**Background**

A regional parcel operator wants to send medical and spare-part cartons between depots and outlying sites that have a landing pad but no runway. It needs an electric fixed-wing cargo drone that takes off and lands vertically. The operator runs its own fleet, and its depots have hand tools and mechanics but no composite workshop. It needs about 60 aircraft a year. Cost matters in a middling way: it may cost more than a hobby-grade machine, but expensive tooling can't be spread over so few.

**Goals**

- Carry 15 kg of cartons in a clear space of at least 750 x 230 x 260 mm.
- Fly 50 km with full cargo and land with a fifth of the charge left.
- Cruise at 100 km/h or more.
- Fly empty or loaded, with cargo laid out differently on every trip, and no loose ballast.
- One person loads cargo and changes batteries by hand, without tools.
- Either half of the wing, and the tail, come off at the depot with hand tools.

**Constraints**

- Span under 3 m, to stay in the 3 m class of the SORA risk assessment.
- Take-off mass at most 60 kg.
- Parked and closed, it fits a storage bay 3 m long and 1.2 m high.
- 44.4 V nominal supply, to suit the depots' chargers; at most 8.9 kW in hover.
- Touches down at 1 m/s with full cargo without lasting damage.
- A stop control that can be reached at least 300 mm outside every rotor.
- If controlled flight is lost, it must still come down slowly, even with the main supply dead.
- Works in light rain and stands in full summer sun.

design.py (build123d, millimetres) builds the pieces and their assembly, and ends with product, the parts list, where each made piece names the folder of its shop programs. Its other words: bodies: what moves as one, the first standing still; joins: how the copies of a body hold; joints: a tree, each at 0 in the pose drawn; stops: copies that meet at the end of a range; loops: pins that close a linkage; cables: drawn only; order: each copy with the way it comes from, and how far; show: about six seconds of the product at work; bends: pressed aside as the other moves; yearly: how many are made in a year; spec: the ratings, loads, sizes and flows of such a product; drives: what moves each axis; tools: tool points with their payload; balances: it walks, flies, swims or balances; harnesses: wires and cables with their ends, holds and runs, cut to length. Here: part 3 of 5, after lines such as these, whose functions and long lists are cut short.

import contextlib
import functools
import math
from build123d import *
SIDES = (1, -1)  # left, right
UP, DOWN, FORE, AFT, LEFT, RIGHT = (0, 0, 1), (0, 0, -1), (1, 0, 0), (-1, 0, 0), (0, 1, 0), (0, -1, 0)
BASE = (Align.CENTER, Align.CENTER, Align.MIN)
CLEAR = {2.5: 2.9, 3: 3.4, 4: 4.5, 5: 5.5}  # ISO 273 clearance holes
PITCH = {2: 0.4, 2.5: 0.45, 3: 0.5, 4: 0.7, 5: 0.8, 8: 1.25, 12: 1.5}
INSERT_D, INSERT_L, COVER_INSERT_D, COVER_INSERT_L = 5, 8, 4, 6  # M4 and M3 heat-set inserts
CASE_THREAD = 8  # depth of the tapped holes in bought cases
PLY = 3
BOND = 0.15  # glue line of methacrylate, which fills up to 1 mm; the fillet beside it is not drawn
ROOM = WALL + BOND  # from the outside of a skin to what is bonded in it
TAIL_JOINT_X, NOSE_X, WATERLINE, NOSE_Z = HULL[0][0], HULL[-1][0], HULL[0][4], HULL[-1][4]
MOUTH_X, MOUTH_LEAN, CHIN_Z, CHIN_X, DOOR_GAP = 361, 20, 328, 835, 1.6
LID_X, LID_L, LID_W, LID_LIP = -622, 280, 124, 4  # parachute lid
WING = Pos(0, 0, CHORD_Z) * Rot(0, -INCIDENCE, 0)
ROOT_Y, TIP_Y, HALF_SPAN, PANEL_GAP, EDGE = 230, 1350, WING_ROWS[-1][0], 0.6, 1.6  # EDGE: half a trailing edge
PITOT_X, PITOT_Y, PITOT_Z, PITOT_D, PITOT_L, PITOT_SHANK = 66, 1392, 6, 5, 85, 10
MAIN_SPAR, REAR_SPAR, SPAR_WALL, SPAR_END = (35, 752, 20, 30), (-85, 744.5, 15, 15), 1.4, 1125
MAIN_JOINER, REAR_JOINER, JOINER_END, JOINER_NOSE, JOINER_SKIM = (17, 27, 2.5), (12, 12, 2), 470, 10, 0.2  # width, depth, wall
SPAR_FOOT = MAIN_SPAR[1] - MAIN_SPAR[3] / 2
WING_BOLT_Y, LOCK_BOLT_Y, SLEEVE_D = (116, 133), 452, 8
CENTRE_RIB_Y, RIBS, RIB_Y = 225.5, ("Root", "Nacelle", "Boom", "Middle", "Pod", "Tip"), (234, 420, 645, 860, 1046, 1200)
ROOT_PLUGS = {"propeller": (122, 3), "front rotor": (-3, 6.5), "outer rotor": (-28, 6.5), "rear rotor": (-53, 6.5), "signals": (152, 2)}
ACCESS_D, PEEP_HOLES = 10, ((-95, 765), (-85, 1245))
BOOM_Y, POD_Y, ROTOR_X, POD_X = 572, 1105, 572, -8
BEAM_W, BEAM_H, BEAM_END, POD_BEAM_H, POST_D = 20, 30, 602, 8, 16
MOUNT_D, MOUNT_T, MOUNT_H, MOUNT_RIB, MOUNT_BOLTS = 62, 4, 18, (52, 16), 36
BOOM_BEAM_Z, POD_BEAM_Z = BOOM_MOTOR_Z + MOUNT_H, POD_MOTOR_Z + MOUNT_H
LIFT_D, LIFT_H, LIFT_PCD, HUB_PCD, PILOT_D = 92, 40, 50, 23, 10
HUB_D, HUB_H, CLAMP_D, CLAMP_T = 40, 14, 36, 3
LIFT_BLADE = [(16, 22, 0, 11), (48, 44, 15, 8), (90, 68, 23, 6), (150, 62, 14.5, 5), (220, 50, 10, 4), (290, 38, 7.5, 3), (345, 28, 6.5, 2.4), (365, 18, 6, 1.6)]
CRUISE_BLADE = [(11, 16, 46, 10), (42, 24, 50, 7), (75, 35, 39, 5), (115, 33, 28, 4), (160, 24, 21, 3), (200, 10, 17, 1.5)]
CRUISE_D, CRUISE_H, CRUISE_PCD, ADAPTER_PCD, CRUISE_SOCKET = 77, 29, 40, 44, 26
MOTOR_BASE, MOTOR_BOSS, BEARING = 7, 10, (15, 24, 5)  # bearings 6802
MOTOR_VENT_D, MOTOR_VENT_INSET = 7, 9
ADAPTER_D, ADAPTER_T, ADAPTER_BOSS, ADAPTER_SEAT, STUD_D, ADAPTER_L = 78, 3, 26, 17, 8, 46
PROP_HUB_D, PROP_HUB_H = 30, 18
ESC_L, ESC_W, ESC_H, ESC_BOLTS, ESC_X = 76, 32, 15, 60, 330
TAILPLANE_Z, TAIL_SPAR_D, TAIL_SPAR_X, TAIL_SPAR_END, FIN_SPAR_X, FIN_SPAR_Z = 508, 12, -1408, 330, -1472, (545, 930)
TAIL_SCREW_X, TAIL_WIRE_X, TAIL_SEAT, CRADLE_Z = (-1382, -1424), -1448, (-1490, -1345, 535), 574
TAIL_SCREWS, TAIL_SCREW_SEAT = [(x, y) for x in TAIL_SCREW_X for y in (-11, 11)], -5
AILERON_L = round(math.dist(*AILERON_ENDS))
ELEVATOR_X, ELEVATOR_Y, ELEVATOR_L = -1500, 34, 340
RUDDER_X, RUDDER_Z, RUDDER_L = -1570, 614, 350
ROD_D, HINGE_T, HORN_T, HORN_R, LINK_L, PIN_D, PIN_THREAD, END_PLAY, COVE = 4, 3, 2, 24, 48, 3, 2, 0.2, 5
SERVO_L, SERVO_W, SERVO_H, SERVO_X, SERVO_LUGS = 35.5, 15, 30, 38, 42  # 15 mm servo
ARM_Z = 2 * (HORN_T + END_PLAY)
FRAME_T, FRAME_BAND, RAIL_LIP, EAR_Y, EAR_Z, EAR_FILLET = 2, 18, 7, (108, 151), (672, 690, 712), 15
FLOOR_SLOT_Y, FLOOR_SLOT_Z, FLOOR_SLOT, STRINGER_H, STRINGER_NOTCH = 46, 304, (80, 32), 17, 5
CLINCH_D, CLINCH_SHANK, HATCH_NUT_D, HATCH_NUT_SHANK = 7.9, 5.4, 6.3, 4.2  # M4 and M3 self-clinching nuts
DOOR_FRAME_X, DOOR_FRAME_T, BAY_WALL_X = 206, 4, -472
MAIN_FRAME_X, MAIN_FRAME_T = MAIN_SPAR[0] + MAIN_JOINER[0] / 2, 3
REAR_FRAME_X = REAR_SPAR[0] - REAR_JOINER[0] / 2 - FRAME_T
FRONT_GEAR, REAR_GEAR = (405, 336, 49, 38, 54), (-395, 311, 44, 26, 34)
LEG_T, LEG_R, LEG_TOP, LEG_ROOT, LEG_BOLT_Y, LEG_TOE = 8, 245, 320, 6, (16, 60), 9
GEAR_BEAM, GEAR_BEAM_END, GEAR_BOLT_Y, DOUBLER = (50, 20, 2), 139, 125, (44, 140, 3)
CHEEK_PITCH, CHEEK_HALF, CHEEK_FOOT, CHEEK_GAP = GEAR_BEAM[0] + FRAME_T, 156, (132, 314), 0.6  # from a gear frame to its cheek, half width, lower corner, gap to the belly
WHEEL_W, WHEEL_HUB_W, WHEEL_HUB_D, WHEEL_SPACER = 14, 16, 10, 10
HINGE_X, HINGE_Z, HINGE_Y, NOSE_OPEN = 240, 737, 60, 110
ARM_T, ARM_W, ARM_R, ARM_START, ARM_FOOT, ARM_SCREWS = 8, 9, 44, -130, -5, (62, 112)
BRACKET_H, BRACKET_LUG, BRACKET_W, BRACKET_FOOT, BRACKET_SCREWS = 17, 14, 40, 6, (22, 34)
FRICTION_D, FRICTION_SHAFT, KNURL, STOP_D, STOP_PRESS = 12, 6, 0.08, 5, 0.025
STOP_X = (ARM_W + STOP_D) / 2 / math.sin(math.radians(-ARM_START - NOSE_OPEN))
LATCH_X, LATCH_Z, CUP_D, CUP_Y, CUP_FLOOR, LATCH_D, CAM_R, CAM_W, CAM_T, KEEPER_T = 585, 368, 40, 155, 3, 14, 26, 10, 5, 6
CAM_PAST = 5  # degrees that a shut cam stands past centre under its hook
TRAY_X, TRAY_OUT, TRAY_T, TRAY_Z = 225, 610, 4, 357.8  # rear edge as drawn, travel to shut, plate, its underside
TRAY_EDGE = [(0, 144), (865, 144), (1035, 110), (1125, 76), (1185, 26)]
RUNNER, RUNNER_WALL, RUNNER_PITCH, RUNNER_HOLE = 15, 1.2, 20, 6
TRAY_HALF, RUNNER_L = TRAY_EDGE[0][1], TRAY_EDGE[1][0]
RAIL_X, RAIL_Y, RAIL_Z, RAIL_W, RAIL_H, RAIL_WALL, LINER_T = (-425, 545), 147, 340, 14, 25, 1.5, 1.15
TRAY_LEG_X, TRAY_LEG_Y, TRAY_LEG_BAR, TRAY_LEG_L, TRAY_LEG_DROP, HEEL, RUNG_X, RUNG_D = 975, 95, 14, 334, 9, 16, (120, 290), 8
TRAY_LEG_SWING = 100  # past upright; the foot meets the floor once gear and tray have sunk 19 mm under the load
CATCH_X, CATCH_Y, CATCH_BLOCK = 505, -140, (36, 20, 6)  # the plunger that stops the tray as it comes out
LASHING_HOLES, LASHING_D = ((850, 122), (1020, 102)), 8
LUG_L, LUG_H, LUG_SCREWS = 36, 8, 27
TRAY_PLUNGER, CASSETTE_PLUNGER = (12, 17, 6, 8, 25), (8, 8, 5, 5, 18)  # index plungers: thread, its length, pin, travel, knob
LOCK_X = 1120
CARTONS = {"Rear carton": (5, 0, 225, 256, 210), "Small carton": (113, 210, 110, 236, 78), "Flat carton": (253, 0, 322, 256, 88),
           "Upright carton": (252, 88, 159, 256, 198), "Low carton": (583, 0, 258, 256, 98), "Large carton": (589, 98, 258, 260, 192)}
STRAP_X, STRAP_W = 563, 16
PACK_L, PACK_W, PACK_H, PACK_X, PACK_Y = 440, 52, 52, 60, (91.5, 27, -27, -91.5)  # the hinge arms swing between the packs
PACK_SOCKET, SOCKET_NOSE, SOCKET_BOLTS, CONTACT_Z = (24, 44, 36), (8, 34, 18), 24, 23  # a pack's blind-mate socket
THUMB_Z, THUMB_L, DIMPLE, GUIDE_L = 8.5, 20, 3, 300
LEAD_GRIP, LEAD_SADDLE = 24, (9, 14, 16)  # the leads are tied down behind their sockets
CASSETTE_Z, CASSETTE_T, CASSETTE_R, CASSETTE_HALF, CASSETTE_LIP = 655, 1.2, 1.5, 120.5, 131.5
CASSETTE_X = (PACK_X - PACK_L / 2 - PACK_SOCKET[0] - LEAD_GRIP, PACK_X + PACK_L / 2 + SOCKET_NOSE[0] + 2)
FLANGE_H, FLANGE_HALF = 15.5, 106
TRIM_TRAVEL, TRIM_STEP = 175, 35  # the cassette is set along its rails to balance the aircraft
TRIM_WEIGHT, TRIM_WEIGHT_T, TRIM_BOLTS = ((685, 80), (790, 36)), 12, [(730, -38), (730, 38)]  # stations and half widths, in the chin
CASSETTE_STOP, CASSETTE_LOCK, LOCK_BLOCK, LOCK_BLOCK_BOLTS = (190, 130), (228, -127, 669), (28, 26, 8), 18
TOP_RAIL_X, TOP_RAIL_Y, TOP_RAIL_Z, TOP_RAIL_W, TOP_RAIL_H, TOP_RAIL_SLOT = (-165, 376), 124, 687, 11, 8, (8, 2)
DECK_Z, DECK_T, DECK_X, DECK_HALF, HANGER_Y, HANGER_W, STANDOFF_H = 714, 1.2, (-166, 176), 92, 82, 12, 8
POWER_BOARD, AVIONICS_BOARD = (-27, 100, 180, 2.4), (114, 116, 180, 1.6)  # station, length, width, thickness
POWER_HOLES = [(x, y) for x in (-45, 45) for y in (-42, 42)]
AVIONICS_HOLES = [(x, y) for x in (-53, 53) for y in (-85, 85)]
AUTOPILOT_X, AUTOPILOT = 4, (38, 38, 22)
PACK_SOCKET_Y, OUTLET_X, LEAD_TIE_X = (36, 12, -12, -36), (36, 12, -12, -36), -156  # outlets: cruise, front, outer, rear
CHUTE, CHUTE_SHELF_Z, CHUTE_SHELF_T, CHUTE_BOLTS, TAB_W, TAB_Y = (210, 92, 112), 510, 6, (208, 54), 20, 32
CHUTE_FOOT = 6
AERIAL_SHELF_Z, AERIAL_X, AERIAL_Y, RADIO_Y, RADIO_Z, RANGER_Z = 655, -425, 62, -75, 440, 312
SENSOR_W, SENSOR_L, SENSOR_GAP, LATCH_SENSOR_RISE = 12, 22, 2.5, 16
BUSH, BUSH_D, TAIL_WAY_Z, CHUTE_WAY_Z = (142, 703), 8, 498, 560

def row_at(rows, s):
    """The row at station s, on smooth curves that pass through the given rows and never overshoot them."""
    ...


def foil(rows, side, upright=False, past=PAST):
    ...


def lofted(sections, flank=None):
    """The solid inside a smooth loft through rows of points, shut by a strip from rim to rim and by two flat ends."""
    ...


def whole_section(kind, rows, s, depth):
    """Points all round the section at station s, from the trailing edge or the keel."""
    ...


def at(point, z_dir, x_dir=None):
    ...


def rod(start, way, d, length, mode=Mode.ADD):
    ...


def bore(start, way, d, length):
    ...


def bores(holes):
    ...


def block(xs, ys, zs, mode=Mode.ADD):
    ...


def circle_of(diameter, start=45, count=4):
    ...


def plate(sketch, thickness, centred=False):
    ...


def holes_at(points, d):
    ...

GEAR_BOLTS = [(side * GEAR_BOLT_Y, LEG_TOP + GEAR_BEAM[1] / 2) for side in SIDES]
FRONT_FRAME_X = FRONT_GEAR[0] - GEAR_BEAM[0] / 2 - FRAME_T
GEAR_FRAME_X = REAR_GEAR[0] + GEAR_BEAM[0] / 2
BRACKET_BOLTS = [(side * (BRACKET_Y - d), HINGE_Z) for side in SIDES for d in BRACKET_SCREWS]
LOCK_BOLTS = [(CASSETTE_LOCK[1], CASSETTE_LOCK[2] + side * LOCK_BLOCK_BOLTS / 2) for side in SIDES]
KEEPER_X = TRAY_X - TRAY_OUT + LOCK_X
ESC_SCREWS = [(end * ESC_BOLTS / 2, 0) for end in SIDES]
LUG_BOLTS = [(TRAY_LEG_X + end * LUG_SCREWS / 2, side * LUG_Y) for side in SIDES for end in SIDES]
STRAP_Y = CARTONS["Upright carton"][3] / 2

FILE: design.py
def make_tray_plate():
    with BuildSketch() as tray:
        Polygon(*((x, -y) for x, y in TRAY_EDGE), *TRAY_EDGE[::-1], align=None)
        fillet(tray.vertices().filter_by(lambda v: v.X > RUNNER_L + 1), 30)
        holes_at(LUG_BOLTS, CLEAR[3])
        holes_at([(LOCK_X, 0)], TRAY_PLUNGER[0] + 0.3)
        with Locations(*((STRAP_X, side * STRAP_Y) for side in SIDES)):
            SlotOverall(STRAP_W + 6, 4, mode=Mode.SUBTRACT)
        holes_at([(x, side * y) for x, y in LASHING_HOLES for side in SIDES], LASHING_D)
        with Locations((CATCH_X - TRAY_X - CASSETTE_PLUNGER[2] / 2, CATCH_Y + CASSETTE_PLUNGER[2] / 2 + 1)):  # the catch's pin runs in this step and meets its end
            Rectangle(RUNNER_L, RUNNER, align=(Align.MIN, Align.MAX), mode=Mode.SUBTRACT)
    return plate(tray.sketch, TRAY_T)


def make_tray_leg():
    """One side of a ladder that folds under the tray. Its heel stops it past upright, so that the load keeps it there; the pad on its foot stops it when folded."""
    half, heel = TRAY_LEG_BAR / 2, [Vector(x, TRAY_LEG_DROP).rotate(Axis.Z, -TRAY_LEG_SWING) for x in (HEEL - 2, 2)]
    with BuildSketch() as bar:
        Polygon((0, half), (20 - TRAY_LEG_L, half), (18 - TRAY_LEG_L, TRAY_LEG_DROP), (-TRAY_LEG_L, TRAY_LEG_DROP), (-TRAY_LEG_L, -half),
                (-HEEL, -half), (0, -HEEL), *((p.X, p.Y) for p in heel), (0, -2), align=None)
        fillet(bar.vertices().filter_by(lambda v: v.X == -TRAY_LEG_L or v.Y == -HEEL), 2)
        Circle(half)
        holes_at([(0, 0)], FRICTION_SHAFT)
        holes_at([(-x, 0) for x in RUNG_X], RUNG_D + 0.2)
    return plate(bar.sketch, ARM_T, True)


def make_tray_leg_lug():
    with BuildPart() as part:
        with BuildSketch():
            Rectangle(LUG_L, LUG_H, align=(Align.CENTER, Align.MAX))
            Rectangle(2 * TRAY_LEG_DROP, TRAY_LEG_DROP, align=(Align.CENTER, Align.MAX))
            with Locations((0, -TRAY_LEG_DROP)):
                Circle(TRAY_LEG_DROP)
            holes_at([(0, -TRAY_LEG_DROP)], FRICTION_D)
        extrude(amount=BRACKET_LUG / 2, both=True)
        for end in SIDES:
            bore((end * LUG_SCREWS / 2, 0, 0), RIGHT, 3, LUG_H)
    return part.part


def make_catch_block():
    with BuildSketch() as seat:
        with Locations((0, -3)):
            RectangleRounded(*CATCH_BLOCK[:2], 3)
        holes_at([(0, 0)], CASSETTE_PLUNGER[0])
    return plate(seat.sketch, CATCH_BLOCK[2])


LEG_BOLTS = [(0, side * y) for side in SIDES for y in LEG_BOLT_Y]


def make_gear_doubler():
    """It lies in a gear beam, under the heads of the legs' screws."""
    with BuildSketch() as doubler:
        RectangleRounded(*DOUBLER[:2], 4)
        holes_at(LEG_BOLTS, CLEAR[5])
    return plate(doubler.sketch, DOUBLER[2])


def make_tailplane_nut_plate():
    with BuildSketch() as nuts:
        with Locations((sum(TAIL_SCREW_X) / 2, 0)):
            RectangleRounded(TAIL_SCREW_X[0] - TAIL_SCREW_X[1] + 14, 2 * TAIL_SCREWS[1][1] + 12, 5)
        holes_at(TAIL_SCREWS, CLINCH_SHANK)
    return plate(nuts.sketch, FRAME_T)


def make_latch_keeper():
    """A hook on the tray rail, drawn about the latch's axis, with a seat for the switch.
    The cam's tip draws the nose onto the seals and goes past centre, so that they hold it against the latch's stop."""
    hook = [Vector(u, CAM_R + 0.1).rotate(Axis.Z, -CAM_PAST) for u in (-12, 8)]
    low, high = RAIL_Z + 2 - LATCH_Z, RAIL_Z + RAIL_H - LATCH_Z
    back, seat = -CAM_W / 2 - 2 * SENSOR_GAP - SENSOR_L, LATCH_SENSOR_RISE + SENSOR_W / 2 + BOND
    with BuildSketch() as keeper:
        Polygon((-100, low), (-40, low), (back, 6), (back, seat), (-12, seat), *((p.X, p.Y) for p in hook), (10, 33), (-4, 40), (-36, 40), (-60, high), (-100, high), align=None)
        fillet(keeper.vertices(), 1.5)
    return plate(keeper.sketch, KEEPER_T, True)


SOCKET_X = PACK_X - (PACK_L + PACK_SOCKET[0]) / 2
SOCKET_SCREWS = [(SOCKET_X, y + side * SOCKET_BOLTS / 2) for y in PACK_Y for side in SIDES]
CASSETTE_H = TOP_RAIL_Z - TOP_RAIL_SLOT[1] / 2 - CASSETTE_Z  # from its underside to that of its lips
CASSETTE_CORNER = 9
CASSETTE_WINDOWS = [(PACK_X + x, y, 160, 34) for x in (-92, 92) for y in PACK_Y]
TRIM_HOLES, TRIM_HOLE_D = [CASSETTE_LOCK[0] - step for step in range(0, TRIM_TRAVEL + 1, TRIM_STEP)], CASSETTE_PLUNGER[2] + 1
LIP_NOTCH = (CASSETTE_STOP[0] - TRIM_TRAVEL - 1.5, CASSETTE_STOP[0] + 1.5, CASSETTE_STOP[1] - 2.2)  # its ends meet the stop screws

def make_battery_cassette():
    t = CASSETTE_T
    with BuildPart() as part:
        with BuildSketch(Plane.YZ.offset(CASSETTE_X[0])) as hat:
            Polygon((0, 0), (CASSETTE_HALF, 0), (CASSETTE_HALF, CASSETTE_H), (CASSETTE_LIP, CASSETTE_H), (CASSETTE_LIP, CASSETTE_H + t),
                    (CASSETTE_HALF - t, CASSETTE_H + t), (CASSETTE_HALF - t, t), (0, t), align=None)
            for corner, radius in (((CASSETTE_HALF, 0), CASSETTE_R + t), ((CASSETTE_HALF - t, t), CASSETTE_R), ((CASSETTE_HALF, CASSETTE_H), CASSETTE_R), ((CASSETTE_HALF - t, CASSETTE_H + t), CASSETTE_R + t)):
                fillet(hat.vertices().sort_by_distance(corner)[0], radius)
            mirror(about=Plane.YZ)
        extrude(amount=CASSETTE_X[1] - CASSETTE_X[0])
        for x, end in zip(CASSETTE_X, (-1, 1)):
            with BuildSketch(Plane((x, 0, 0), (end, 0, 0), (0, -end, 0))):
                with Locations((0, CASSETTE_R + t)):
                    Circle(CASSETTE_R + t)
                    Circle(CASSETTE_R, mode=Mode.SUBTRACT)
                    Rectangle(FLANGE_H, FLANGE_H, align=(Align.MIN, Align.MAX), mode=Mode.INTERSECT)
                with Locations((CASSETTE_R, CASSETTE_R + t)):
                    Rectangle(t, FLANGE_H - CASSETTE_R - t, align=Align.MIN)
            extrude(amount=FLANGE_HALF, both=True)
        for y in PACK_Y:
            bore((CASSETTE_X[1], y, THUMB_Z), FORE, CLINCH_SHANK, 10)
        for x in TRIM_HOLES:
            bore((x, 0, CASSETTE_LOCK[2] - CASSETTE_Z), RIGHT, TRIM_HOLE_D, CASSETTE_LIP)
        for side in SIDES:
            block(LIP_NOTCH[:2], (side * LIP_NOTCH[2], side * CASSETTE_LIP), (0, 2 * CASSETTE_H), Mode.SUBTRACT)
        with BuildSketch():
            for x, y, length, width in CASSETTE_WINDOWS:
                with Locations((x, y)):
                    RectangleRounded(length, width, CASSETTE_CORNER)
            with Locations(*SOCKET_SCREWS):
                Circle(CLEAR[4] / 2)
        extrude(amount=2 * CASSETTE_H, mode=Mode.SUBTRACT)
    return part.part


def make_pack_guide():
    with BuildSketch() as guide:
        SlotOverall(GUIDE_L, PACK_Y[0] - PACK_Y[1] - PACK_W - 1)
    return plate(guide.sketch, 2 * PLY)


def make_lead_saddle():
    with BuildPart() as part:
        Box(*LEAD_SADDLE, align=BASE)
        fillet(part.edges().filter_by(Axis.Y).group_by(Axis.Z)[-1], 2)
        with Locations((0, 0, 2)):
            Box(LEAD_SADDLE[0] - 4, 2 * LEAD_SADDLE[1], LEAD_SADDLE[2] - 5, align=BASE, mode=Mode.SUBTRACT)
    return part.part


STANDOFFS = [(board[0] + x, y) for board, holes in ((POWER_BOARD, POWER_HOLES), (AVIONICS_BOARD, AVIONICS_HOLES)) for x, y in holes]
DECK_SCREWS = [(spar[0], side * HANGER_Y) for spar in (MAIN_SPAR, REAR_SPAR) for side in SIDES]


def make_board_deck():
    with BuildSketch() as deck:
        with Locations((sum(DECK_X) / 2, 0)):
            RectangleRounded(DECK_X[1] - DECK_X[0], 2 * DECK_HALF, 6)
        with Locations(*((board[0], side * 40) for board in (POWER_BOARD, AVIONICS_BOARD) for side in SIDES)):
            RectangleRounded(66, 66, 10, mode=Mode.SUBTRACT)
        holes_at(STANDOFFS, 4.2)
        holes_at(DECK_SCREWS, CLEAR[4])
        with Locations((MAIN_SPAR[0] + 5, 0)):  # fingers reach the body and tail plugs through here
            RectangleRounded(28, 100, 8, mode=Mode.SUBTRACT)
        with Locations((LEAD_TIE_X, 0)):  # bridges for the ties of the pack leads
            with GridLocations(0, PACK_SOCKET_Y[0] - PACK_SOCKET_Y[1], 1, len(PACK_SOCKET_Y) + 1):
                RectangleRounded(7, 10, 2, mode=Mode.SUBTRACT)
    return plate(deck.sketch, DECK_T)


# ---------------------------------------------------------------- sawn sections

def box_beam(width, depth, wall, first, last, holes=()):
    """A box section (solid if it has no wall) along x. holes: station, the way they are drilled, diameter, and a larger one in the first wall."""
    with BuildPart() as part:
        with BuildSketch(Plane.YZ.offset(first)):
            Rectangle(width, depth)
            if wall:
                Rectangle(width - 2 * wall, depth - 2 * wall, mode=Mode.SUBTRACT)
        extrude(amount=last - first)
        bores([((x, 0, 0), way, d, 30) for x, way, d, *_ in holes])
        bores([((x, 0, 0), -Vector(way), max(sizes), 30) for x, way, *sizes in holes])
    return part.part


SPAR_START = RIB_Y[0] - PLY / 2
POST_X = (MAIN_SPAR[0], REAR_SPAR[0])
SLEEVED, ESC_HOLE = (CLEAR[5], SLEEVE_D + 0.1), (CLEAR[3], 7)
JOINER_HOLES = [(side * y, LEFT, CLEAR[5]) for side in SIDES for y in WING_BOLT_Y]
BEAMS = {
    "Main spar": (*MAIN_SPAR[2:], SPAR_WALL, SPAR_START, SPAR_END, [(y, DOWN, *SLEEVED) for y in (BOOM_Y, POD_Y)] + [(LOCK_BOLT_Y, DOWN, CLEAR[4], CLINCH_SHANK)]),
    "Rear spar": (*REAR_SPAR[2:], SPAR_WALL, SPAR_START, SPAR_END, [(y, DOWN, *SLEEVED) for y in (BOOM_Y, POD_Y)]),
    "Main joiner": (*MAIN_JOINER, -JOINER_END, JOINER_END, JOINER_HOLES + [(side * LOCK_BOLT_Y, DOWN, CLEAR[4]) for side in SIDES]),
    "Rear joiner": (*REAR_JOINER, -JOINER_END, JOINER_END, JOINER_HOLES),
    "Boom beam": (BEAM_W, BEAM_H, SPAR_WALL, -BEAM_END, BEAM_END, [(x, UP, *SLEEVED) for x in POST_X]
                  + [(end * x + side * pitch / 2, *hole) for x, pitch, *hole in ((ROTOR_X, MOUNT_BOLTS, DOWN, *SLEEVED), (ESC_X, ESC_BOLTS, UP, *ESC_HOLE)) for end in SIDES for side in SIDES]),
    "Pod beam": (BEAM_W, POD_BEAM_H, 0, POST_X[1] - 10, POST_X[0] + 10, [(x, DOWN, CLEAR[5]) for x in (*POST_X, POD_X - MOUNT_BOLTS / 2, POD_X + MOUNT_BOLTS / 2)]),
    "Gear beam": (*GEAR_BEAM, -GEAR_BEAM_END, GEAR_BEAM_END, [(y, DOWN, CLEAR[5], 9) for _, y in LEG_BOLTS] + [(side * GEAR_BOLT_Y, LEFT, *SLEEVED) for side in SIDES]),
    "Tray runner": (RUNNER, RUNNER, RUNNER_WALL, 0, RUNNER_L, [(x, LEFT, RUNNER_HOLE) for x in range(RUNNER_PITCH, RUNNER_L - 10, RUNNER_PITCH)]),
}


def make_main_spar():
    return box_beam(*BEAMS["Main spar"])


def make_rear_spar():
    return box_beam(*BEAMS["Rear spar"])


def wing_joiner(width, depth, *rest):
    with BuildPart() as part:
        add(box_beam(width, depth, *rest))
        for side in SIDES:
            with BuildSketch(Plane.YZ.offset(side * ROOT_Y)):
                Rectangle(2 * width, 2 * depth)
                Rectangle(width - 2 * JOINER_SKIM, depth - 2 * JOINER_SKIM, mode=Mode.SUBTRACT)
            extrude(amount=side * JOINER_END, mode=Mode.SUBTRACT)
    return part.part


def make_main_joiner():
    return wing_joiner(*BEAMS["Main joiner"])


def make_rear_joiner():
    return wing_joiner(*BEAMS["Rear joiner"])


def make_boom_beam():
    return box_beam(*BEAMS["Boom beam"])


def make_pod_beam():
    return box_beam(*BEAMS["Pod beam"])


def make_gear_beam():
    return box_beam(*BEAMS["Gear beam"])


def make_tray_runner():
    return box_beam(*BEAMS["Tray runner"])


ROUNDS = {  # diameter, wall (0: solid), length
    "Tailplane spar": (TAIL_SPAR_D, 1, 2 * TAIL_SPAR_END), "Fin spar": (TAIL_SPAR_D, 1, FIN_SPAR_Z[1] - FIN_SPAR_Z[0]),
    "Aileron rod": (ROD_D, 0, AILERON_L + 8), "Elevator rod": (ROD_D, 0, 2 * (ELEVATOR_Y + ELEVATOR_L) + 8), "Rudder rod": (ROD_D, 0, RUDDER_L + 8),
    "Beam sleeve": (SLEEVE_D, 1.3, BEAM_H - SPAR_WALL), "Rear spar sleeve": (SLEEVE_D, 1.3, REAR_SPAR[3] - SPAR_WALL),
    "Frame sleeve": (SLEEVE_D, 1.3, GEAR_BEAM[0] - GEAR_BEAM[2]), "Tray leg rung": (RUNG_D, 1.3, 2 * TRAY_LEG_Y),
}


def tube(d, wall, length):
    with BuildPart() as part:
        Cylinder(d / 2, length)
        if wall:
            Cylinder(d / 2 - wall, length, mode=Mode.SUBTRACT)
    return part.part


def make_tailplane_spar():
    return tube(*ROUNDS["Tailplane spar"])


def make_fin_spar():
    return tube(*ROUNDS["Fin spar"])


def make_aileron_rod():
    return tube(*ROUNDS["Aileron rod"])


def make_elevator_rod():
    return tube(*ROUNDS["Elevator rod"])


def make_rudder_rod():
    return tube(*ROUNDS["Rudder rod"])


def make_beam_sleeve():
    return tube(*ROUNDS["Beam sleeve"])


def make_rear_spar_sleeve():
    return tube(*ROUNDS["Rear spar sleeve"])


def make_frame_sleeve():
    return tube(*ROUNDS["Frame sleeve"])


def make_tray_leg_rung():
    return tube(*ROUNDS["Tray leg rung"])


def channel(width, height, slot_depth, slot_height):
    """Corners of a C section with its back on y = 0, open toward -y."""
    half = [(0, height / 2), (-width, height / 2), (-width, slot_height / 2), (slot_depth - width, slot_height / 2)]
    return half + [(y, -z) for y, z in half[::-1]]


LINER_W, LINER_H = RAIL_W - RAIL_WALL, RAIL_H - 2 * RAIL_WALL - 0.1
CHANNELS = {
    "Tray rail": (channel(RAIL_W, RAIL_H, LINER_W, RAIL_H - 2 * RAIL_WALL), *RAIL_X),
    "Rail liner": (channel(LINER_W, LINER_H, LINER_W - LINER_T, LINER_H - 2 * LINER_T), *RAIL_X),
    "Battery rail": (channel(TOP_RAIL_W, TOP_RAIL_H, *TOP_RAIL_SLOT), *TOP_RAIL_X),
}
RAIL_STOP = (CASSETTE_STOP[0], CASSETTE_STOP[1] - TOP_RAIL_Y - TOP_RAIL_W)
CATCH_HOLES = {name: ((CATCH_X, back - CATCH_Y - RAIL_Y, -RAIL_H / 2), UP, CASSETTE_PLUNGER[0] + 0.5, 7) for name, back in (("Tray rail", 0), ("Rail liner", RAIL_WALL))}


def profile(corners, first, last):
    with BuildPart() as part:
        with BuildSketch(Plane.YZ.offset(first)):
            Polygon(*corners, align=None)
        extrude(amount=last - first)
    return part.part


def make_tray_rail():
    with BuildPart() as part:
        add(profile(*CHANNELS["Tray rail"]))
        bore(*CATCH_HOLES["Tray rail"])
    return part.part


def make_rail_liner():
    with BuildPart() as part:
        add(profile(*CHANNELS["Rail liner"]))
        bore(*CATCH_HOLES["Rail liner"])
    return part.part


def make_battery_rail():
    with BuildPart() as part:
        add(profile(*CHANNELS["Battery rail"]))
        bore((*RAIL_STOP, -TOP_RAIL_H), UP, 3, 2 * TOP_RAIL_H)
    return part.part


# ---------------------------------------------------------------- milled and turned

def make_motor_mount():
    with BuildPart() as part:
        Cylinder(MOUNT_D / 2, MOUNT_T, align=BASE)
        with BuildSketch():
            SlotOverall(*MOUNT_RIB)
        extrude(amount=MOUNT_H)
        with Locations(*circle_of(LIFT_PCD)):
            Hole(CLEAR[4] / 2)
        with Locations(*circle_of(MOUNT_BOLTS, 0, 2)):
            Hole(5 / 2)
        Hole(PILOT_D / 2)
    return part.part


def make_hinge_arm():
    """A gooseneck, drawn with the nose shut: y is up."""
    inner, outer = ARM_R - ARM_W / 2, ARM_R + ARM_W / 2
    with BuildPart() as part:
        with BuildSketch() as neck:
            Circle(outer)
            Circle(inner, mode=Mode.SUBTRACT)
            with Locations((0, ARM_FOOT)):
                Rectangle(4 * outer, 2 * outer, align=(Align.CENTER, Align.MIN), mode=Mode.SUBTRACT)
            with Locations(Rot(0, 0, ARM_START) * Pos(0, -ARM_W / 2)):
                Rectangle(2 * outer, 2 * outer, align=(Align.MIN, Align.MAX), mode=Mode.SUBTRACT)
                Rectangle(ARM_R, ARM_W, align=Align.MIN)
            with Locations((ARM_R - 2, ARM_FOOT)):
                Rectangle(ARM_SCREWS[1] + 10 - ARM_R, ARM_W, align=(Align.MIN, Align.MAX))
            Circle(BRACKET_H / 2 - 1)
            fillet(neck.vertices().filter_by(lambda v: not (abs(v.Y) < 1e-6 and 0 < v.X < ARM_W)), 3.5)
            holes_at([(0, 0)], FRICTION_SHAFT)
        extrude(amount=ARM_T / 2, both=True)
        for x in ARM_SCREWS:
            bore((x, ARM_FOOT, 0), RIGHT, CLEAR[4], ARM_W)
    return part.part


BRACKET_BACK = DOOR_FRAME_X + DOOR_FRAME_T - HINGE_X


def make_hinge_bracket():
    with BuildPart() as part:
        with BuildSketch() as lug:
            with Locations((BRACKET_BACK, 0)):
                Rectangle(STOP_X + 6 - BRACKET_BACK, BRACKET_H, align=(Align.MIN, Align.CENTER))
            fillet(lug.vertices().group_by(Axis.X)[-1], 7)
        extrude(amount=BRACKET_LUG)
        block((BRACKET_BACK, BRACKET_BACK + BRACKET_FOOT), (-BRACKET_H / 2, BRACKET_H / 2), (0, BRACKET_W))
        bore((0, 0, 0), UP, FRICTION_D, BRACKET_LUG)
        bore((STOP_X, 0, 0), UP, STOP_D, BRACKET_LUG)
        for z in BRACKET_SCREWS:
            bore((BRACKET_BACK, 0, z), FORE, CLEAR[4], BRACKET_FOOT)
    return part.part


BOOM_POST_L, POD_POST_L, POST_THREAD = SPAR_FOOT - BOOM_BEAM_Z - BEAM_H, SPAR_FOOT - POD_BEAM_Z - POD_BEAM_H, 14


def post(length):
    with BuildPart() as part:
        Cylinder(POST_D / 2, length, align=BASE)
        chamfer(part.edges().filter_by(GeomType.CIRCLE), 0.5)
        bore((0, 0, 0), UP, 5, POST_THREAD)
        bore((0, 0, length), DOWN, 5, POST_THREAD)
        bore((0, 0, 0), UP, 5 - PITCH[5], POST_THREAD + 3)
        bore((0, 0, length), DOWN, 5 - PITCH[5], POST_THREAD + 3)
    return part.part


def make_boom_post():
    return post(BOOM_POST_L)


def make_pod_post():
    return post(POD_POST_L)


def sleeve(d, hole, length):
    with BuildPart() as part:
        Cylinder(d / 2, length, align=BASE)
        Hole(hole / 2)
    return part.part


def make_wheel_spacer():
    return sleeve(WHEEL_HUB_D, CLEAR[5], WHEEL_SPACER)


def make_rotor_clamp_plate():
    with BuildPart() as part:
        add(sleeve(CLAMP_D, PILOT_D, CLAMP_T))
        with Locations(*circle_of(HUB_PCD)):
            Hole(CLEAR[4] / 2)
    return part.part


STUD_RELIEF = (ADAPTER_SEAT + PROP_HUB_H - 4, 3, 6.2)  # start, width, diameter
SPINNER_THREAD, ADAPTER_PILOT = 9, 6


def motor_vents(d):
    return circle_of(d - 2 * MOTOR_VENT_INSET, 0, 8)


def make_propeller_adapter():
    with BuildPart() as part:
        for d, length in ((ADAPTER_D, ADAPTER_T), (ADAPTER_BOSS, ADAPTER_SEAT), (STUD_D, STUD_RELIEF[0]), (STUD_RELIEF[2], ADAPTER_L)):
            Cylinder(d / 2, length, align=BASE)
        rod((0, 0, ADAPTER_L), DOWN, STUD_D, ADAPTER_L - STUD_RELIEF[0] - STUD_RELIEF[1])
        bore((0, 0, ADAPTER_L), DOWN, 4, SPINNER_THREAD)
        bore((0, 0, ADAPTER_L), DOWN, 4 - PITCH[4], SPINNER_THREAD + 2)
        bore((0, 0, 0), UP, PILOT_D, ADAPTER_PILOT)
        with Locations(*circle_of(ADAPTER_PCD)):
            Hole(CLEAR[3] / 2)
        with Locations(*motor_vents(CRUISE_D)):  # air from the spinner's slots goes on through the motor
            Hole(MOTOR_VENT_D / 2)
    return part.part


def bare_board(board, holes, headers):
    with BuildSketch() as outline:
        RectangleRounded(board[1], board[2], 2)
        holes_at(holes, 3.2)
        for _, nets, x, y, angle in headers.values():  # pegs of Micro-Fit 3.0 headers
            half = 0.75 * len(nets) - 3.65
            with Locations(Pos(x, y) * Rot(0, 0, angle)):
                holes_at([(u, 4.32) for u in ((-half, half) if len(nets) > 6 else (0,))], 3)
    return plate(outline.sketch, board[3])


def make_power_board():
    return bare_board(POWER_BOARD, POWER_HOLES, {})


def make_avionics_board():
    return bare_board(AVIONICS_BOARD, AVIONICS_HOLES, AVIONICS_HEADERS)


# ---------------------------------------------------------------- bought units

def motor_stator(d, height, pcd):
    """Base, bearing tube and wound teeth of an outrunner; z = 0 is its mounting face."""
    with BuildPart() as part:
        Cylinder(d / 2, MOTOR_BASE, align=BASE)
        Cylinder(BEARING[1] / 2 + 4, height - MOTOR_BOSS - 0.5, align=BASE)
        with BuildSketch(Plane.XY.offset(MOTOR_BASE + 3)):
            Circle(d / 2 - 16)
            with PolarLocations(d / 2 - 11.5, 18):
                Rectangle(12, 6)
        extrude(amount=height - MOTOR_BASE - MOTOR_BOSS - 4)
        Hole(BEARING[1] / 2)
        for x, y in circle_of(pcd):
            bore((x, y, 0), UP, 4, MOTOR_BASE)
        for x, y in motor_vents(d):
            bore((x, y, 0), UP, MOTOR_VENT_D, MOTOR_BASE)
    return part.part


def motor_rotor(d, height, pcd, screw):
    """Magnet bell, shaft and propeller pilot."""
    with BuildPart() as part:
        rod((0, 0, height), DOWN, d, height - MOTOR_BASE - 1)
        bore((0, 0, height - 3), DOWN, d - 9, height)
        for x, y in motor_vents(d):
            bore((x, y, height), DOWN, MOTOR_VENT_D, 3)
        rod((0, 0, height), DOWN, pcd + 7, MOTOR_BOSS)
        rod((0, 0, 1), UP, BEARING[0] - 0.04, height - 1)
        rod((0, 0, height), UP, PILOT_D - 0.05, 4)
        for x, y in circle_of(pcd):
            bore((x, y, height), DOWN, screw, MOTOR_BOSS - 1)
    return part.part


def make_lift_motor_stator():
    return motor_stator(LIFT_D, LIFT_H, LIFT_PCD)


def make_lift_motor_rotor():
    return motor_rotor(LIFT_D, LIFT_H, HUB_PCD, 4)


def make_cruise_motor_stator():
    return motor_stator(CRUISE_D, CRUISE_H, CRUISE_PCD)


def make_cruise_motor_rotor():
    return motor_rotor(CRUISE_D, CRUISE_H, ADAPTER_PCD, 3)


def make_motor_bearing():
    return sleeve(BEARING[1], BEARING[0], BEARING[2])


def airscrew(blade, hand, hub_d, hub_h, hole, bolts=()):
    """Two twisted blades along x that push toward +z when they turn anticlockwise (hand 1) or clockwise (-1)."""
    rows, sections = [(r, chord * 0.4, -chord * 0.6, thick, thick / 8, 0, 0) for r, chord, _, thick in blade], []
    for k in range(41):
        r = blade[0][0] + (blade[-1][0] - blade[0][0]) * k / 40
        twist = Axis((0, r, 0), RIGHT)
        sections.append([Vector(p.Y, hand * p.X, p.Z) for p in (q.rotate(twist, row_at(blade, r)[1]) for q in whole_section(foil, rows, r, 0))])
    one = lofted(sections)
    with BuildPart() as part:
        Cylinder(hub_d / 2, hub_h, rotation=(0, 0, 90))
        add([one, one.rotate(Axis.Z, 180)])
        Hole(hole / 2)
        for x, y in bolts:
            bore((x, y, -hub_h), UP, CLEAR[4], 2 * hub_h)
    return part.part


def make_lift_propeller_ccw():
    return airscrew(LIFT_BLADE, 1, HUB_D, HUB_H, PILOT_D, circle_of(HUB_PCD))


def make_lift_propeller_cw():
    return airscrew(LIFT_BLADE, -1, HUB_D, HUB_H, PILOT_D, circle_of(HUB_PCD))


def make_cruise_propeller_ccw():
    return airscrew(CRUISE_BLADE, 1, PROP_HUB_D, PROP_HUB_H, STUD_D + 0.1)


def make_cruise_propeller_cw():
    return airscrew(CRUISE_BLADE, -1, PROP_HUB_D, PROP_HUB_H, STUD_D + 0.1)


def case(length, width, height, radius, screws=(), screw=0):
    """A bought unit's case, standing on z = 0, with tapped holes in its underside."""
    with BuildPart() as part:
        with BuildSketch():
            RectangleRounded(length, width, radius)
        extrude(amount=height)
        chamfer(part.edges().group_by(Axis.Z)[-1], min(radius / 2, 2))
        for x, y in screws:
            bore((x, y, 0), UP, screw, CASE_THREAD)
    return part.part


SOCKET_THREADS = [(0, side * SOCKET_BOLTS / 2) for side in SIDES]
CHUTE_SCREWS = [(a * CHUTE_BOLTS[0] / 2, b * CHUTE_BOLTS[1] / 2) for a in SIDES for b in SIDES]


def make_motor_controller():
    with BuildPart() as part:
        add(case(ESC_L, ESC_W, ESC_H, 2, ESC_SCREWS, 3))
        with Locations((0, 0, ESC_H)):
            with GridLocations(0, 4, 1, 7):
                Box(ESC_L - 10, 2, 6, mode=Mode.SUBTRACT)
    return part.part


def make_battery_pack():
    """Its contacts lie in a recess behind; handle, power button and a dimple for the thumb screw are in front."""
    with BuildPart() as part:
        Box(PACK_L, PACK_W, PACK_H, align=BASE)
        fillet(part.edges().filter_by(Axis.X).group_by(Axis.Z)[-1], 10)
        with BuildSketch(Plane.YZ.offset(-PACK_L / 2)):
            with Locations((0, CONTACT_Z)):
                RectangleRounded(SOCKET_NOSE[1] + 0.2, SOCKET_NOSE[2] + 0.2, 4)
        extrude(amount=SOCKET_NOSE[0] + 0.5, mode=Mode.SUBTRACT)
        with BuildSketch(Plane.XY.offset(24)):
            with Locations((PACK_L / 2, 0)):
                RectangleRounded(44, 42, 8)
                RectangleRounded(36, 34, 4, mode=Mode.SUBTRACT)
        extrude(amount=8)
        rod((PACK_L / 2, 0, 41), FORE, 12, 1.5)
        bore((PACK_L / 2, 0, THUMB_Z - CASSETTE_T), AFT, 4.2, DIMPLE)
    return part.part


def make_pack_socket():
    with BuildPart() as part:
        add(case(*PACK_SOCKET, 2, SOCKET_THREADS, 4))
        with BuildSketch(Plane.YZ.offset(PACK_SOCKET[0] / 2)):
            with Locations((0, CONTACT_Z)):
                RectangleRounded(*SOCKET_NOSE[1:], 4)
        extrude(amount=SOCKET_NOSE[0])
        chamfer(part.edges().group_by(Axis.X)[-1], 2)
    return part.part


def panel_socket(width, height, length, nose):
    """The live half of a plug pair; they meet on z = 0."""
    with BuildPart() as part:
        block((-width / 2, width / 2), (-height / 2, height / 2), (-length, 0))
        Box(width - 2.4, height - 2.4, nose, align=BASE)
        chamfer(part.edges().group_by(Axis.Z)[-1], 1)
    return part.part


def panel_plug(width, height, length, nose):
    with BuildPart() as part:
        block((-width / 2, width / 2), (-height / 2, height / 2), (0.3, length))
        Box(width - 2.2, height - 2.2, nose + 0.5, align=BASE, mode=Mode.SUBTRACT)
    return part.part


def make_blanking_plug():
    with BuildPart() as part:
        Cylinder(ACCESS_D / 2 + 1, 0.6, align=BASE)
        rod((0, 0, 0), DOWN, ACCESS_D + 0.3, ROOM)
        rod((0, 0, -ROOM), DOWN, ACCESS_D + 1.4, 0.5)  # its lip
    return part.part


def make_thumb_screw():  # DIN 653
    with BuildPart() as part:
        Cylinder(8, 3.5, align=BASE)
        chamfer(part.edges().filter_by(GeomType.CIRCLE), 0.4)
        rod((0, 0, 0), DOWN, 4, THUMB_L)
    return part.part


def make_parachute():
    """Its foot is screwed down from above, through the lid's opening."""
    with BuildPart() as part:
        add(case(*CHUTE, CHUTE[1] / 2 - 1))
        with BuildSketch():
            RectangleRounded(CHUTE_BOLTS[0] + 12, CHUTE_BOLTS[1] + 12, 6)
            holes_at(CHUTE_SCREWS, CLEAR[5])
        extrude(amount=CHUTE_FOOT)
    return part.part


def make_autopilot():
    return case(*AUTOPILOT, 3)


def make_satellite_receiver():
    return case(48, 48, 14, 14)


def make_datalink_radio():
    return case(80, 56, 18, 3)


def make_rangefinder():
    with BuildPart() as part:
        add(case(36, 34, 22, 2))
        for side in SIDES:
            rod((side * 8, -17, 11), RIGHT, 13, 5)
    return part.part


def make_proximity_switch():
    return case(SENSOR_W, SENSOR_W, SENSOR_L, 1)


def make_cable_bush():
    with BuildPart() as part:
        Cylinder(BUSH_D / 2 + 1, 1, align=BASE)
        rod((0, 0, 0), DOWN, BUSH_D + 0.3, DOOR_FRAME_T)
        Hole(BUSH_D / 2 - 1)
    return part.part


def make_stop_button():
    with BuildPart() as part:
        rod((0, 0, 0), UP, 25, 2)
        rod((0, 0, 4), DOWN, 16, 30)
    return part.part


def make_pitot_probe():
    with BuildPart() as part:
        rod((0, 0, 0), AFT, PITOT_SHANK, 40)
        rod((0, 0, 0), FORE, PITOT_D, PITOT_L)
    return part.part


def make_position_light():
    return case(16, 6, 5, 1)


SERVO_LUG_Z = 0.5 - END_PLAY


def make_servo_case():
    with BuildPart() as part:
        block((SERVO_X - SERVO_L / 2, SERVO_X + SERVO_L / 2), (-SERVO_W / 2, SERVO_W / 2), (ARM_Z - SERVO_H, ARM_Z))
        fillet(part.edges().filter_by(Axis.Z), 1.5)
        block((SERVO_X - SERVO_LUGS / 2 - 3, SERVO_X + SERVO_LUGS / 2 + 3), (-5, 5), (SERVO_LUG_Z, SERVO_LUG_Z + 2))
        for side in SIDES:
            bore((SERVO_X + side * SERVO_LUGS / 2, 0, 0), UP, CLEAR[2.5], 4)
        bore((LINK_L, 0, ARM_Z), DOWN, 6.1, 6)
    return part.part


def make_servo_output():
    with BuildPart() as part:
        with BuildSketch(Plane.XY.offset(ARM_Z + 0.5)):
            SlotCenterPoint((0, -HORN_R / 2), (0, 0), 7)
            Circle(5)
            holes_at([(0, -HORN_R)], PIN_THREAD)
        extrude(amount=HORN_T)
        rod((0, 0, ARM_Z + 0.5), DOWN, 6, 6.4)
    return part.part


def wheel(d):
    with BuildPart() as part:
        Cylinder(d / 2, WHEEL_W)
        fillet(part.edges().filter_by(GeomType.CIRCLE), 5)
        Hole(WHEEL_HUB_D / 2 + 0.03)
    return part.part


def make_front_wheel():
    return wheel(FRONT_GEAR[4])


def make_rear_wheel():
    return wheel(REAR_GEAR[4])


def make_wheel_hub():
    with BuildPart() as part:
        Cylinder(WHEEL_HUB_D / 2, WHEEL_HUB_W)
        for side in SIDES:
            rod((0, 0, side * WHEEL_HUB_W / 2), (0, 0, -side), WHEEL_HUB_D + 3, 0.9)
        Hole(5 / 2)
    return part.part


def make_friction_housing():
    return sleeve(FRICTION_D + KNURL, FRICTION_SHAFT, BRACKET_LUG)


def make_friction_shaft():
    with BuildPart() as part:
        rod((0, 0, BRACKET_LUG + 1), DOWN, FRICTION_SHAFT, BRACKET_LUG + 2)
        rod((0, 0, -1), DOWN, FRICTION_SHAFT + KNURL, ARM_T)
        rod((0, 0, BRACKET_LUG + 0.1), UP, FRICTION_D - 2, 0.9)
        rod((0, 0, -0.1), DOWN, FRICTION_D - 2, 0.9)
    return part.part


def make_latch_body():
    with BuildPart() as part:
        Cylinder(LATCH_D / 2, CUP_FLOOR, align=BASE)
        rod((0, 0, CUP_FLOOR), UP, LATCH_D + 6, 2)
        Hole(4.05)
    return part.part


CAM_Z = RAIL_Y + KEEPER_T - CAM_T - CUP_Y


def make_latch_knob():
    with BuildPart() as part:
        with BuildSketch(Plane.XY.offset(CUP_FLOOR + 2.1)):
            Ellipse(CUP_D / 2 - 2.5, 6)
        extrude(amount=13)
        fillet(part.edges().sort_by(Axis.Z)[-1], 1.5)
        rod((0, 0, CAM_Z), UP, 8, CUP_FLOOR + 3 - CAM_Z)
        block((-5, 5), (3, 5), (CAM_Z, -0.1), Mode.SUBTRACT)
    return part.part


def make_latch_cam():
    with BuildPart() as part:
        with BuildSketch(Plane.XY.offset(CAM_Z)):
            SlotCenterPoint(((CAM_W / 2 - CAM_R) / 2, 0), (0, 0), CAM_W)
        extrude(amount=CAM_T)
        rod((0, 0, CAM_Z), UP, LATCH_D + 3, -0.1 - CAM_Z)
        with BuildSketch(Plane.XY.offset(CAM_Z)):
            Circle(4)
            split(bisect_by=Plane.XZ.offset(-3))
        extrude(amount=-CAM_Z, mode=Mode.SUBTRACT)
    return part.part


PLUNGER_NECK = 12


def plunger_body(thread, length, pin, travel):
    """z = 0 is the face of its collar that bears on the work."""
    with BuildPart() as part:
        Cylinder(thread, 3, align=BASE)
        rod((0, 0, PLUNGER_NECK), DOWN, thread, PLUNGER_NECK + length)
        Hole(pin / 2 + 0.03)
        bore((0, 0, 0.5), UP, (thread + pin) / 2, travel + 2)
    return part.part


def plunger_pin(thread, length, pin, travel, knob):
    """Drawn back in its rest position."""
    with BuildPart() as part:
        rod((0, 0, PLUNGER_NECK + travel), UP, knob, knob - 7)
        fillet(part.edges().sort_by(Axis.Z)[-1], 5)
        rod((0, 0, -length), UP, pin, length + PLUNGER_NECK + travel)
        rod((0, 0, travel + 0.5), UP, (thread + pin) / 2 - 0.2, 2)
    return part.part


def make_tray_lock_body():
    return plunger_body(*TRAY_PLUNGER[:4])


def make_tray_lock_pin():
    return plunger_pin(*TRAY_PLUNGER)


def make_cassette_lock_body():
    return plunger_body(*CASSETTE_PLUNGER[:4])


def make_cassette_lock_pin():
    return plunger_pin(*CASSETTE_PLUNGER)


def make_tray_catch_body():
    return make_cassette_lock_body()


def make_tray_catch_pin():
    return make_cassette_lock_pin()


def carton(name):
    length, width, height = CARTONS[name][2:]
    with BuildPart() as part:
        Box(length, width, height, align=(Align.MIN, Align.CENTER, Align.MIN))
        chamfer(part.edges(), 1.5)
    return part.part


def make_cargo_strap():
    top = TRAY_T + CARTONS["Upright carton"][1] + CARTONS["Upright carton"][4]
    with BuildPart() as part:
        block((-STRAP_W / 2, STRAP_W / 2), (-STRAP_Y - 0.9, STRAP_Y + 0.9), (-0.9, top + 0.9))
        block((-STRAP_W, STRAP_W), (-STRAP_Y, STRAP_Y), (0, top), Mode.SUBTRACT)
    return part.part


# ---------------------------------------------------------------- standard parts

def cap_screw(d, length):  # ISO 4762
    with BuildPart() as part:
        Cylinder({2.5: 4.5, 3: 5.5, 4: 7, 5: 8.5}[d] / 2, d, align=BASE)
        rod((0, 0, 0), DOWN, d, length)
        with BuildSketch(Plane.XY.offset(d)):
            RegularPolygon({2.5: 2, 3: 2.5, 4: 3, 5: 4}[d] / 2, 6, major_radius=False)
        extrude(amount=-0.55 * d, mode=Mode.SUBTRACT)
    return part.part


def button_screw(d, length):  # ISO 7380
    with BuildPart() as part:
        with BuildSketch(Plane.XZ):
            with BuildLine():
                Polyline((0.39 * d, 0.55 * d), (0, 0.55 * d), (0, -length), (d / 2, -length), (d / 2, 0), (0.95 * d, 0), (0.95 * d, 0.08 * d))
                RadiusArc((0.39 * d, 0.55 * d), (0.95 * d, 0.08 * d), 1.1 * d)
            make_face()
        revolve(axis=Axis.Z)
        with BuildSketch(Plane.XY.offset(0.55 * d)):
            RegularPolygon({3: 2, 4: 2.5, 5: 3}[d] / 2, 6, major_radius=False)
        extrude(amount=-0.33 * d, mode=Mode.SUBTRACT)
    return part.part


SHOULDER_L = HORN_T + 2 * END_PLAY


def make_link_screw():
    with BuildPart() as part:
        Cylinder(PIN_D / 2 + 1, 2, align=BASE)
        rod((0, 0, 0), DOWN, PIN_D, SHOULDER_L)
        rod((0, 0, 0), DOWN, PIN_THREAD, SHOULDER_L + HORN_T)
        with BuildSketch(Plane.XY.offset(2)):
            RegularPolygon(1, 6, major_radius=False)
        extrude(amount=-1.3, mode=Mode.SUBTRACT)
    return part.part


def nut(d):  # ISO 4032 for M2.5, ISO 4035 for M12, else ISO 7040 with its nylon ring
    flats, hexagon, height = {2.5: (5, 2, 2), 5: (8, 4.7, 6.2), 8: (13, 6.8, 9.2), 12: (18, 6, 6)}[d]
    with BuildPart() as part:
        with BuildSketch():
            RegularPolygon(flats / 2, 6, major_radius=False)
        extrude(amount=hexagon)
        Cylinder(0.44 * flats, height, align=BASE)
        Hole(d / 2)
    return part.part


def insert(thread, d, length):
    with BuildPart() as part:
        rod((0, 0, 0), DOWN, d, length)
        Hole(thread / 2)
    return part.part


def make_insert():
    return insert(4, INSERT_D, INSERT_L)


def make_cover_insert():
    return insert(3, COVER_INSERT_D, COVER_INSERT_L)


def clinch_nut(thread, d, shank):
    with BuildPart() as part:
        Cylinder(d / 2, thread / 2, align=BASE)
        rod((0, 0, 0), DOWN, shank, 0.9)
        Hole(thread / 2)
    return part.part


def make_clinch_nut():
    return clinch_nut(4, CLINCH_D, CLINCH_SHANK)


def make_hatch_nut():
    return clinch_nut(3, HATCH_NUT_D, HATCH_NUT_SHANK)


def make_board_standoff():
    return sleeve(4.2, 3, STANDOFF_H)


def make_plunger_washer():  # ISO 7089
    return sleeve(24, 13, 2.5)


WASHER_T = 0.8


def make_washer():  # ISO 7089
    return sleeve(9, 4.3, WASHER_T)


def make_stop_pin():
    with BuildPart() as part:
        Cylinder((STOP_D + STOP_PRESS) / 2, 20, align=BASE)
    return part.part


# ---------------------------------------------------------------- putting it together

PLACES, BODIES = {}, {"airframe": []}
JOINS, JOINTS, LOOPS, STOPS, DRIVES, ORDER = [], [], [], [], [], []
BENCHES = [ORDER]  # the steps of the aircraft, and of the groups that are being built beside it
RIGGING = []  # the control links' steps, which wait until the skins are shut
HAND = {1: "left", -1: "right"}
HERE, FLIP = Location(), Rot(180, 0, 0)


def xyz(point):
    return [round(v, 4) for v in point]


def spot(frame, *point):
    return xyz((frame * Pos(*point)).position)


def heading(frame, way=UP):
    return xyz((frame * Pos(*way)).position - frame.position)


def across(side):
    return 0, side, 0


def station(x):
    return Plane.YZ.offset(x).location


def copy(piece, place=HERE, body=None, **joins):
    """Enters one copy of a piece, its body and its joins (glue=[...], press=[...]), and gives its name."""
    PLACES.setdefault(piece, []).append(place)
    name = f"{piece}-{len(PLACES[piece])}"
    if body:
        BODIES.setdefault(body, []).append(name)
    JOINS.extend([name, other, kind] for kind, others in joins.items() for other in others)
    return name

def put(names, way, travel=None):
    """One step. Without a travel, the way is a list of moves from the place outward."""
    way_in = {"path": way} if travel is None else {"from": xyz(way), "travel": travel}
    BENCHES[-1].append({"put": names, **(way_in if BENCHES[-1] or BENCHES[-1] is RIGGING else {})})


def fit(piece, place=HERE, way=None, travel=60, body=None, **joins):
    """A copy that goes in as a step of its own, along its z axis unless another way is given."""
    name = copy(piece, place, body, **joins)
    put([name], way or heading(place), travel)
    return name


def fasten(piece, places, body=None, travel=60, **joins):
    names = [copy(piece, place, body, **joins) for place in places]
    put(names, heading(places[0]), travel)
    return names


def fasten_through(sleeve_name, screw, places):
    """Screws through a box section, each in a sleeve that keeps it from being crushed."""
    fasten(sleeve_name, [place * Pos(0, 0, -ROUNDS[sleeve_name][2] / 2) for place in places])
    fasten(screw, places)


@contextlib.contextmanager
def group(name, way, travel=None):
    BENCHES.append([])
    yield
    ORDER.append({"group": name, "steps": BENCHES.pop()})
    put(["@" + name], way, travel)


def joint(name, on, frame, kind="hinge", axis=None, **more):
    JOINTS.append({"name": name, "type": kind, "on": on, "moves": name, "at": xyz(frame.position), "axis": xyz(axis or heading(frame)), **more})


def threaded_on(way):
    """The way of a frame along the floor stringers and up into their notches."""
    return [[0, 0, -STRINGER_NOTCH - 1], [way * 500, 0, 0]]


def gear_beam(gear, end, frame_x, stringers):
    """The beam for a pair of legs, bolted between the web of its frame and a cheek."""
    way = 1 if frame_x < gear[0] else -1
    with group(f"{end.lower()} gear frame", threaded_on(way)):
        frame = fit(f"{end} gear frame", station(frame_x), glue=[*stringers, BELLY] + [BACK] * (way < 0))
        fit(f"{end} gear flange", HERE, (-way, 0, 0), glue=[frame, BELLY])
        beam = fit("Gear beam", at((gear[0], 0, GEAR_BOLTS[0][1]), UP, across(way)), (way, 0, 0))
        fit("Gear doubler", Pos(gear[0], 0, LEG_TOP + GEAR_BEAM[2]), LEFT, 220, glue=[beam])
        seats = [at((gear[0] + way * GEAR_BEAM[0] / 2, y, z), (way, 0, 0)) for y, z in GEAR_BOLTS]
        fasten("Frame sleeve", [seat * Pos(0, 0, -ROUNDS["Frame sleeve"][2] / 2) for seat in seats])
        fit(f"{end} gear cheek", station(frame_x + way * CHEEK_PITCH), (way, 0, 0))
        fasten("Screw M5x65", [seat * Pos(0, 0, FRAME_T) for seat in seats], travel=70)
        fasten("Lock nut M5", [at((gear[0] - way * (GEAR_BEAM[0] / 2 + FRAME_T), y, z), (-way, 0, 0)) for y, z in GEAR_BOLTS])
    return beam


def build_plunger(name, on, place, sizes, engaged=False, **more):
    sunk = sizes[3] * engaged
    unit = [copy(f"{name.capitalize()} body", place, on), copy(f"{name.capitalize()} pin", place * Pos(0, 0, -sunk), name)]
    put(unit, heading(place), 40)
    joint(name, on, place, "slide", range=[sunk - sizes[3], sunk], holds_by=unit, **more)


def root_plug_place(use, side):
    x, z = ROOT_PLUGS[use]
    return WING * at((x, side * ROOT_Y, z), across(side), FORE)


SHUT, TRIMMED, RELEASED = {"tray": -TRAY_OUT}, {"cassette": TRIM_TRAVEL}, {"tray catch": CASSETTE_PLUNGER[3]}
BELLY, BACK = "Fuselage lower shell-1", "Fuselage upper shell-1"
RADIO = station(BAY_WALL_X + PLY) * Pos(RADIO_Y, RADIO_Z)
RANGER = station(BAY_WALL_X + PLY) * Pos(0, RANGER_Z)
AERIALS = [Pos(AERIAL_X, side * AERIAL_Y, AERIAL_SHELF_Z + PLY) for side in SIDES]
PARACHUTE = Pos(LID_X, 0, CHUTE_SHELF_Z + CHUTE_SHELF_T)
TAIL_PLUG = at((TAIL_JOINT_X, 0, TAIL_WAY_Z), AFT, LEFT)
CATCH = Pos(CATCH_X, CATCH_Y, RAIL_Z + RAIL_H + BOND)
# One switch sees the left runner when the tray is home, the other the left latch's cam when it is under its hook
TRAY_SWITCH = at((TRAY_X - TRAY_OUT + 4, TRAY_HALF - RUNNER - SENSOR_GAP - SENSOR_L, RAIL_Z + SENSOR_W / 2), LEFT, FORE)
NOSE_SWITCH = at((LATCH_X - CAM_W / 2 - SENSOR_GAP - SENSOR_L, RAIL_Y + KEEPER_T - SENSOR_W / 2, LATCH_Z + LATCH_SENSOR_RISE), FORE, LEFT)


def build_skeleton():
    """The frames, set at their stations by two stringers and the side strips before they meet a shell. Gives those that carry the battery rails."""
    stringers = fasten("Floor stringer", [at((0, side * FLOOR_SLOT_Y + PLY / 2, 0), RIGHT, FORE) for side in SIDES])
    frames = []
    for name, x in (("Main spar frame", MAIN_FRAME_X), ("Rear spar frame", REAR_FRAME_X)):
        frames.append(copy(name, station(x), glue=[*stringers, BELLY, BACK]))
        put(frames[-1:], threaded_on(-1))
    with group("door frame", threaded_on(1)):
        frames.append(fit("Door frame", station(DOOR_FRAME_X), glue=[*stringers, BELLY, BACK]))
        fasten("Clinch nut", [station(DOOR_FRAME_X) * Pos(y, z) * FLIP for y, z in BRACKET_BOLTS], press=frames[-1:])
        fit("Cable bush", station(DOOR_FRAME_X) * Pos(*BUSH) * FLIP, press=frames[-1:])
    gear_beam(FRONT_GEAR, "Front", FRONT_FRAME_X, stringers)
    fit("Proximity switch", TRAY_SWITCH, UP, 500, glue=[gear_beam(REAR_GEAR, "Rear", GEAR_FRAME_X, stringers)])

    def strips(side):
        for name, held in (("front", frames[::2]), ("middle", frames[1:2]), ("rear", ["Rear gear frame-1", "Bay wall-1"])):
            fit(f"{HAND[side].capitalize()} {name} strip", HERE, across(side), glue=[*held, BELLY, BACK])

    strips(1)
    with group("parachute bay", RIGHT, 400):
        wall = fit("Bay wall", station(BAY_WALL_X), glue=[BELLY, BACK])
        shelf = fit("Parachute shelf", Pos(LID_X, 0, CHUTE_SHELF_Z), AFT, glue=[wall])
        fit("Signal socket", TAIL_PLUG, AFT, glue=[fit("Tail bulkhead", HERE, AFT, glue=[shelf, BELLY, BACK])])
        fasten("Lock nut M5", [PARACHUTE * Pos(x, y, -CHUTE_SHELF_T) * FLIP for x, y in CHUTE_SCREWS], glue=[shelf])
        shelf = fit("Aerial shelf", Pos(BAY_WALL_X, 0, AERIAL_SHELF_Z), FORE, glue=[wall])
        # These four lie on foam tape, and peel off
        fasten("Satellite receiver", AERIALS, glue=[shelf])
        fit("Datalink radio", RADIO, FORE, 80, glue=[wall])
        fit("Rangefinder", RANGER, UP, 70, glue=[wall])
    strips(-1)
    return frames


def build_fuselage():
    fit("Fuselage lower shell")
    with group("chin", UP, 200):
        floor = fit("Chin floor", Pos(0, 0, CHIN_Z - PLY), glue=[BELLY])
        fit("Trim weight", Pos(0, 0, CHIN_Z))
        fasten("Button screw M5x25", [Pos(x, y, CHIN_Z + TRIM_WEIGHT_T) for x, y in TRIM_BOLTS])
        fasten("Lock nut M5", [Pos(x, y, CHIN_Z - PLY) * FLIP for x, y in TRIM_BOLTS])
    fit("Chin seal", Pos(0, 0, CHIN_Z), UP, 200, glue=[BELLY])
    fit("Lock keeper", Pos(KEEPER_X, 0, CHIN_Z), UP, 200, glue=[floor])
    with group("skeleton", UP, 700):
        frames = build_skeleton()
    for side in SIDES:
        track = at((0, side * RAIL_Y, RAIL_Z + RAIL_H / 2), (0, 0, side), FORE)
        with group(f"{HAND[side]} tray rail", FORE, 1300):
            rail = fit("Tray rail", track, glue=[*frames, "Front gear frame-1", "Rear gear frame-1", "Gear beam-1", "Gear beam-2", "Front gear cheek-1", "Rear gear cheek-1"])
            liner = fit("Rail liner", track * Pos(0, -RAIL_WALL), across(-side), glue=[rail])
            fit("Tray stop", track * Pos((RAIL_X[0] + TRAY_X - TRAY_OUT) / 2, -(RAIL_W + RAIL_WALL + LINER_T) / 2), across(-side), glue=[liner])
            keeper = fit("Latch keeper", at((LATCH_X, side * (RAIL_Y + KEEPER_T / 2), LATCH_Z), RIGHT, FORE), across(side), glue=[rail])
        fit("Battery rail", at((0, side * (TOP_RAIL_Y + TOP_RAIL_W), TOP_RAIL_Z), (0, 0, side), FORE), FORE, 1100, glue=frames)
    fit("Proximity switch", NOSE_SWITCH, RIGHT, glue=["Latch keeper-1"])
    fit("Catch block", CATCH, glue=[rail, keeper])
    seat = at(CASSETTE_LOCK, RIGHT, FORE)
    with group("cassette lock", FORE, 200):
        fit("Cassette lock block", seat)
        build_plunger("cassette lock", "airframe", seat * Pos(0, 0, LOCK_BLOCK[2] / 2), CASSETTE_PLUNGER)
    fasten("Screw M3x10", [station(DOOR_FRAME_X) * Pos(y, z) * FLIP for y, z in LOCK_BOLTS])
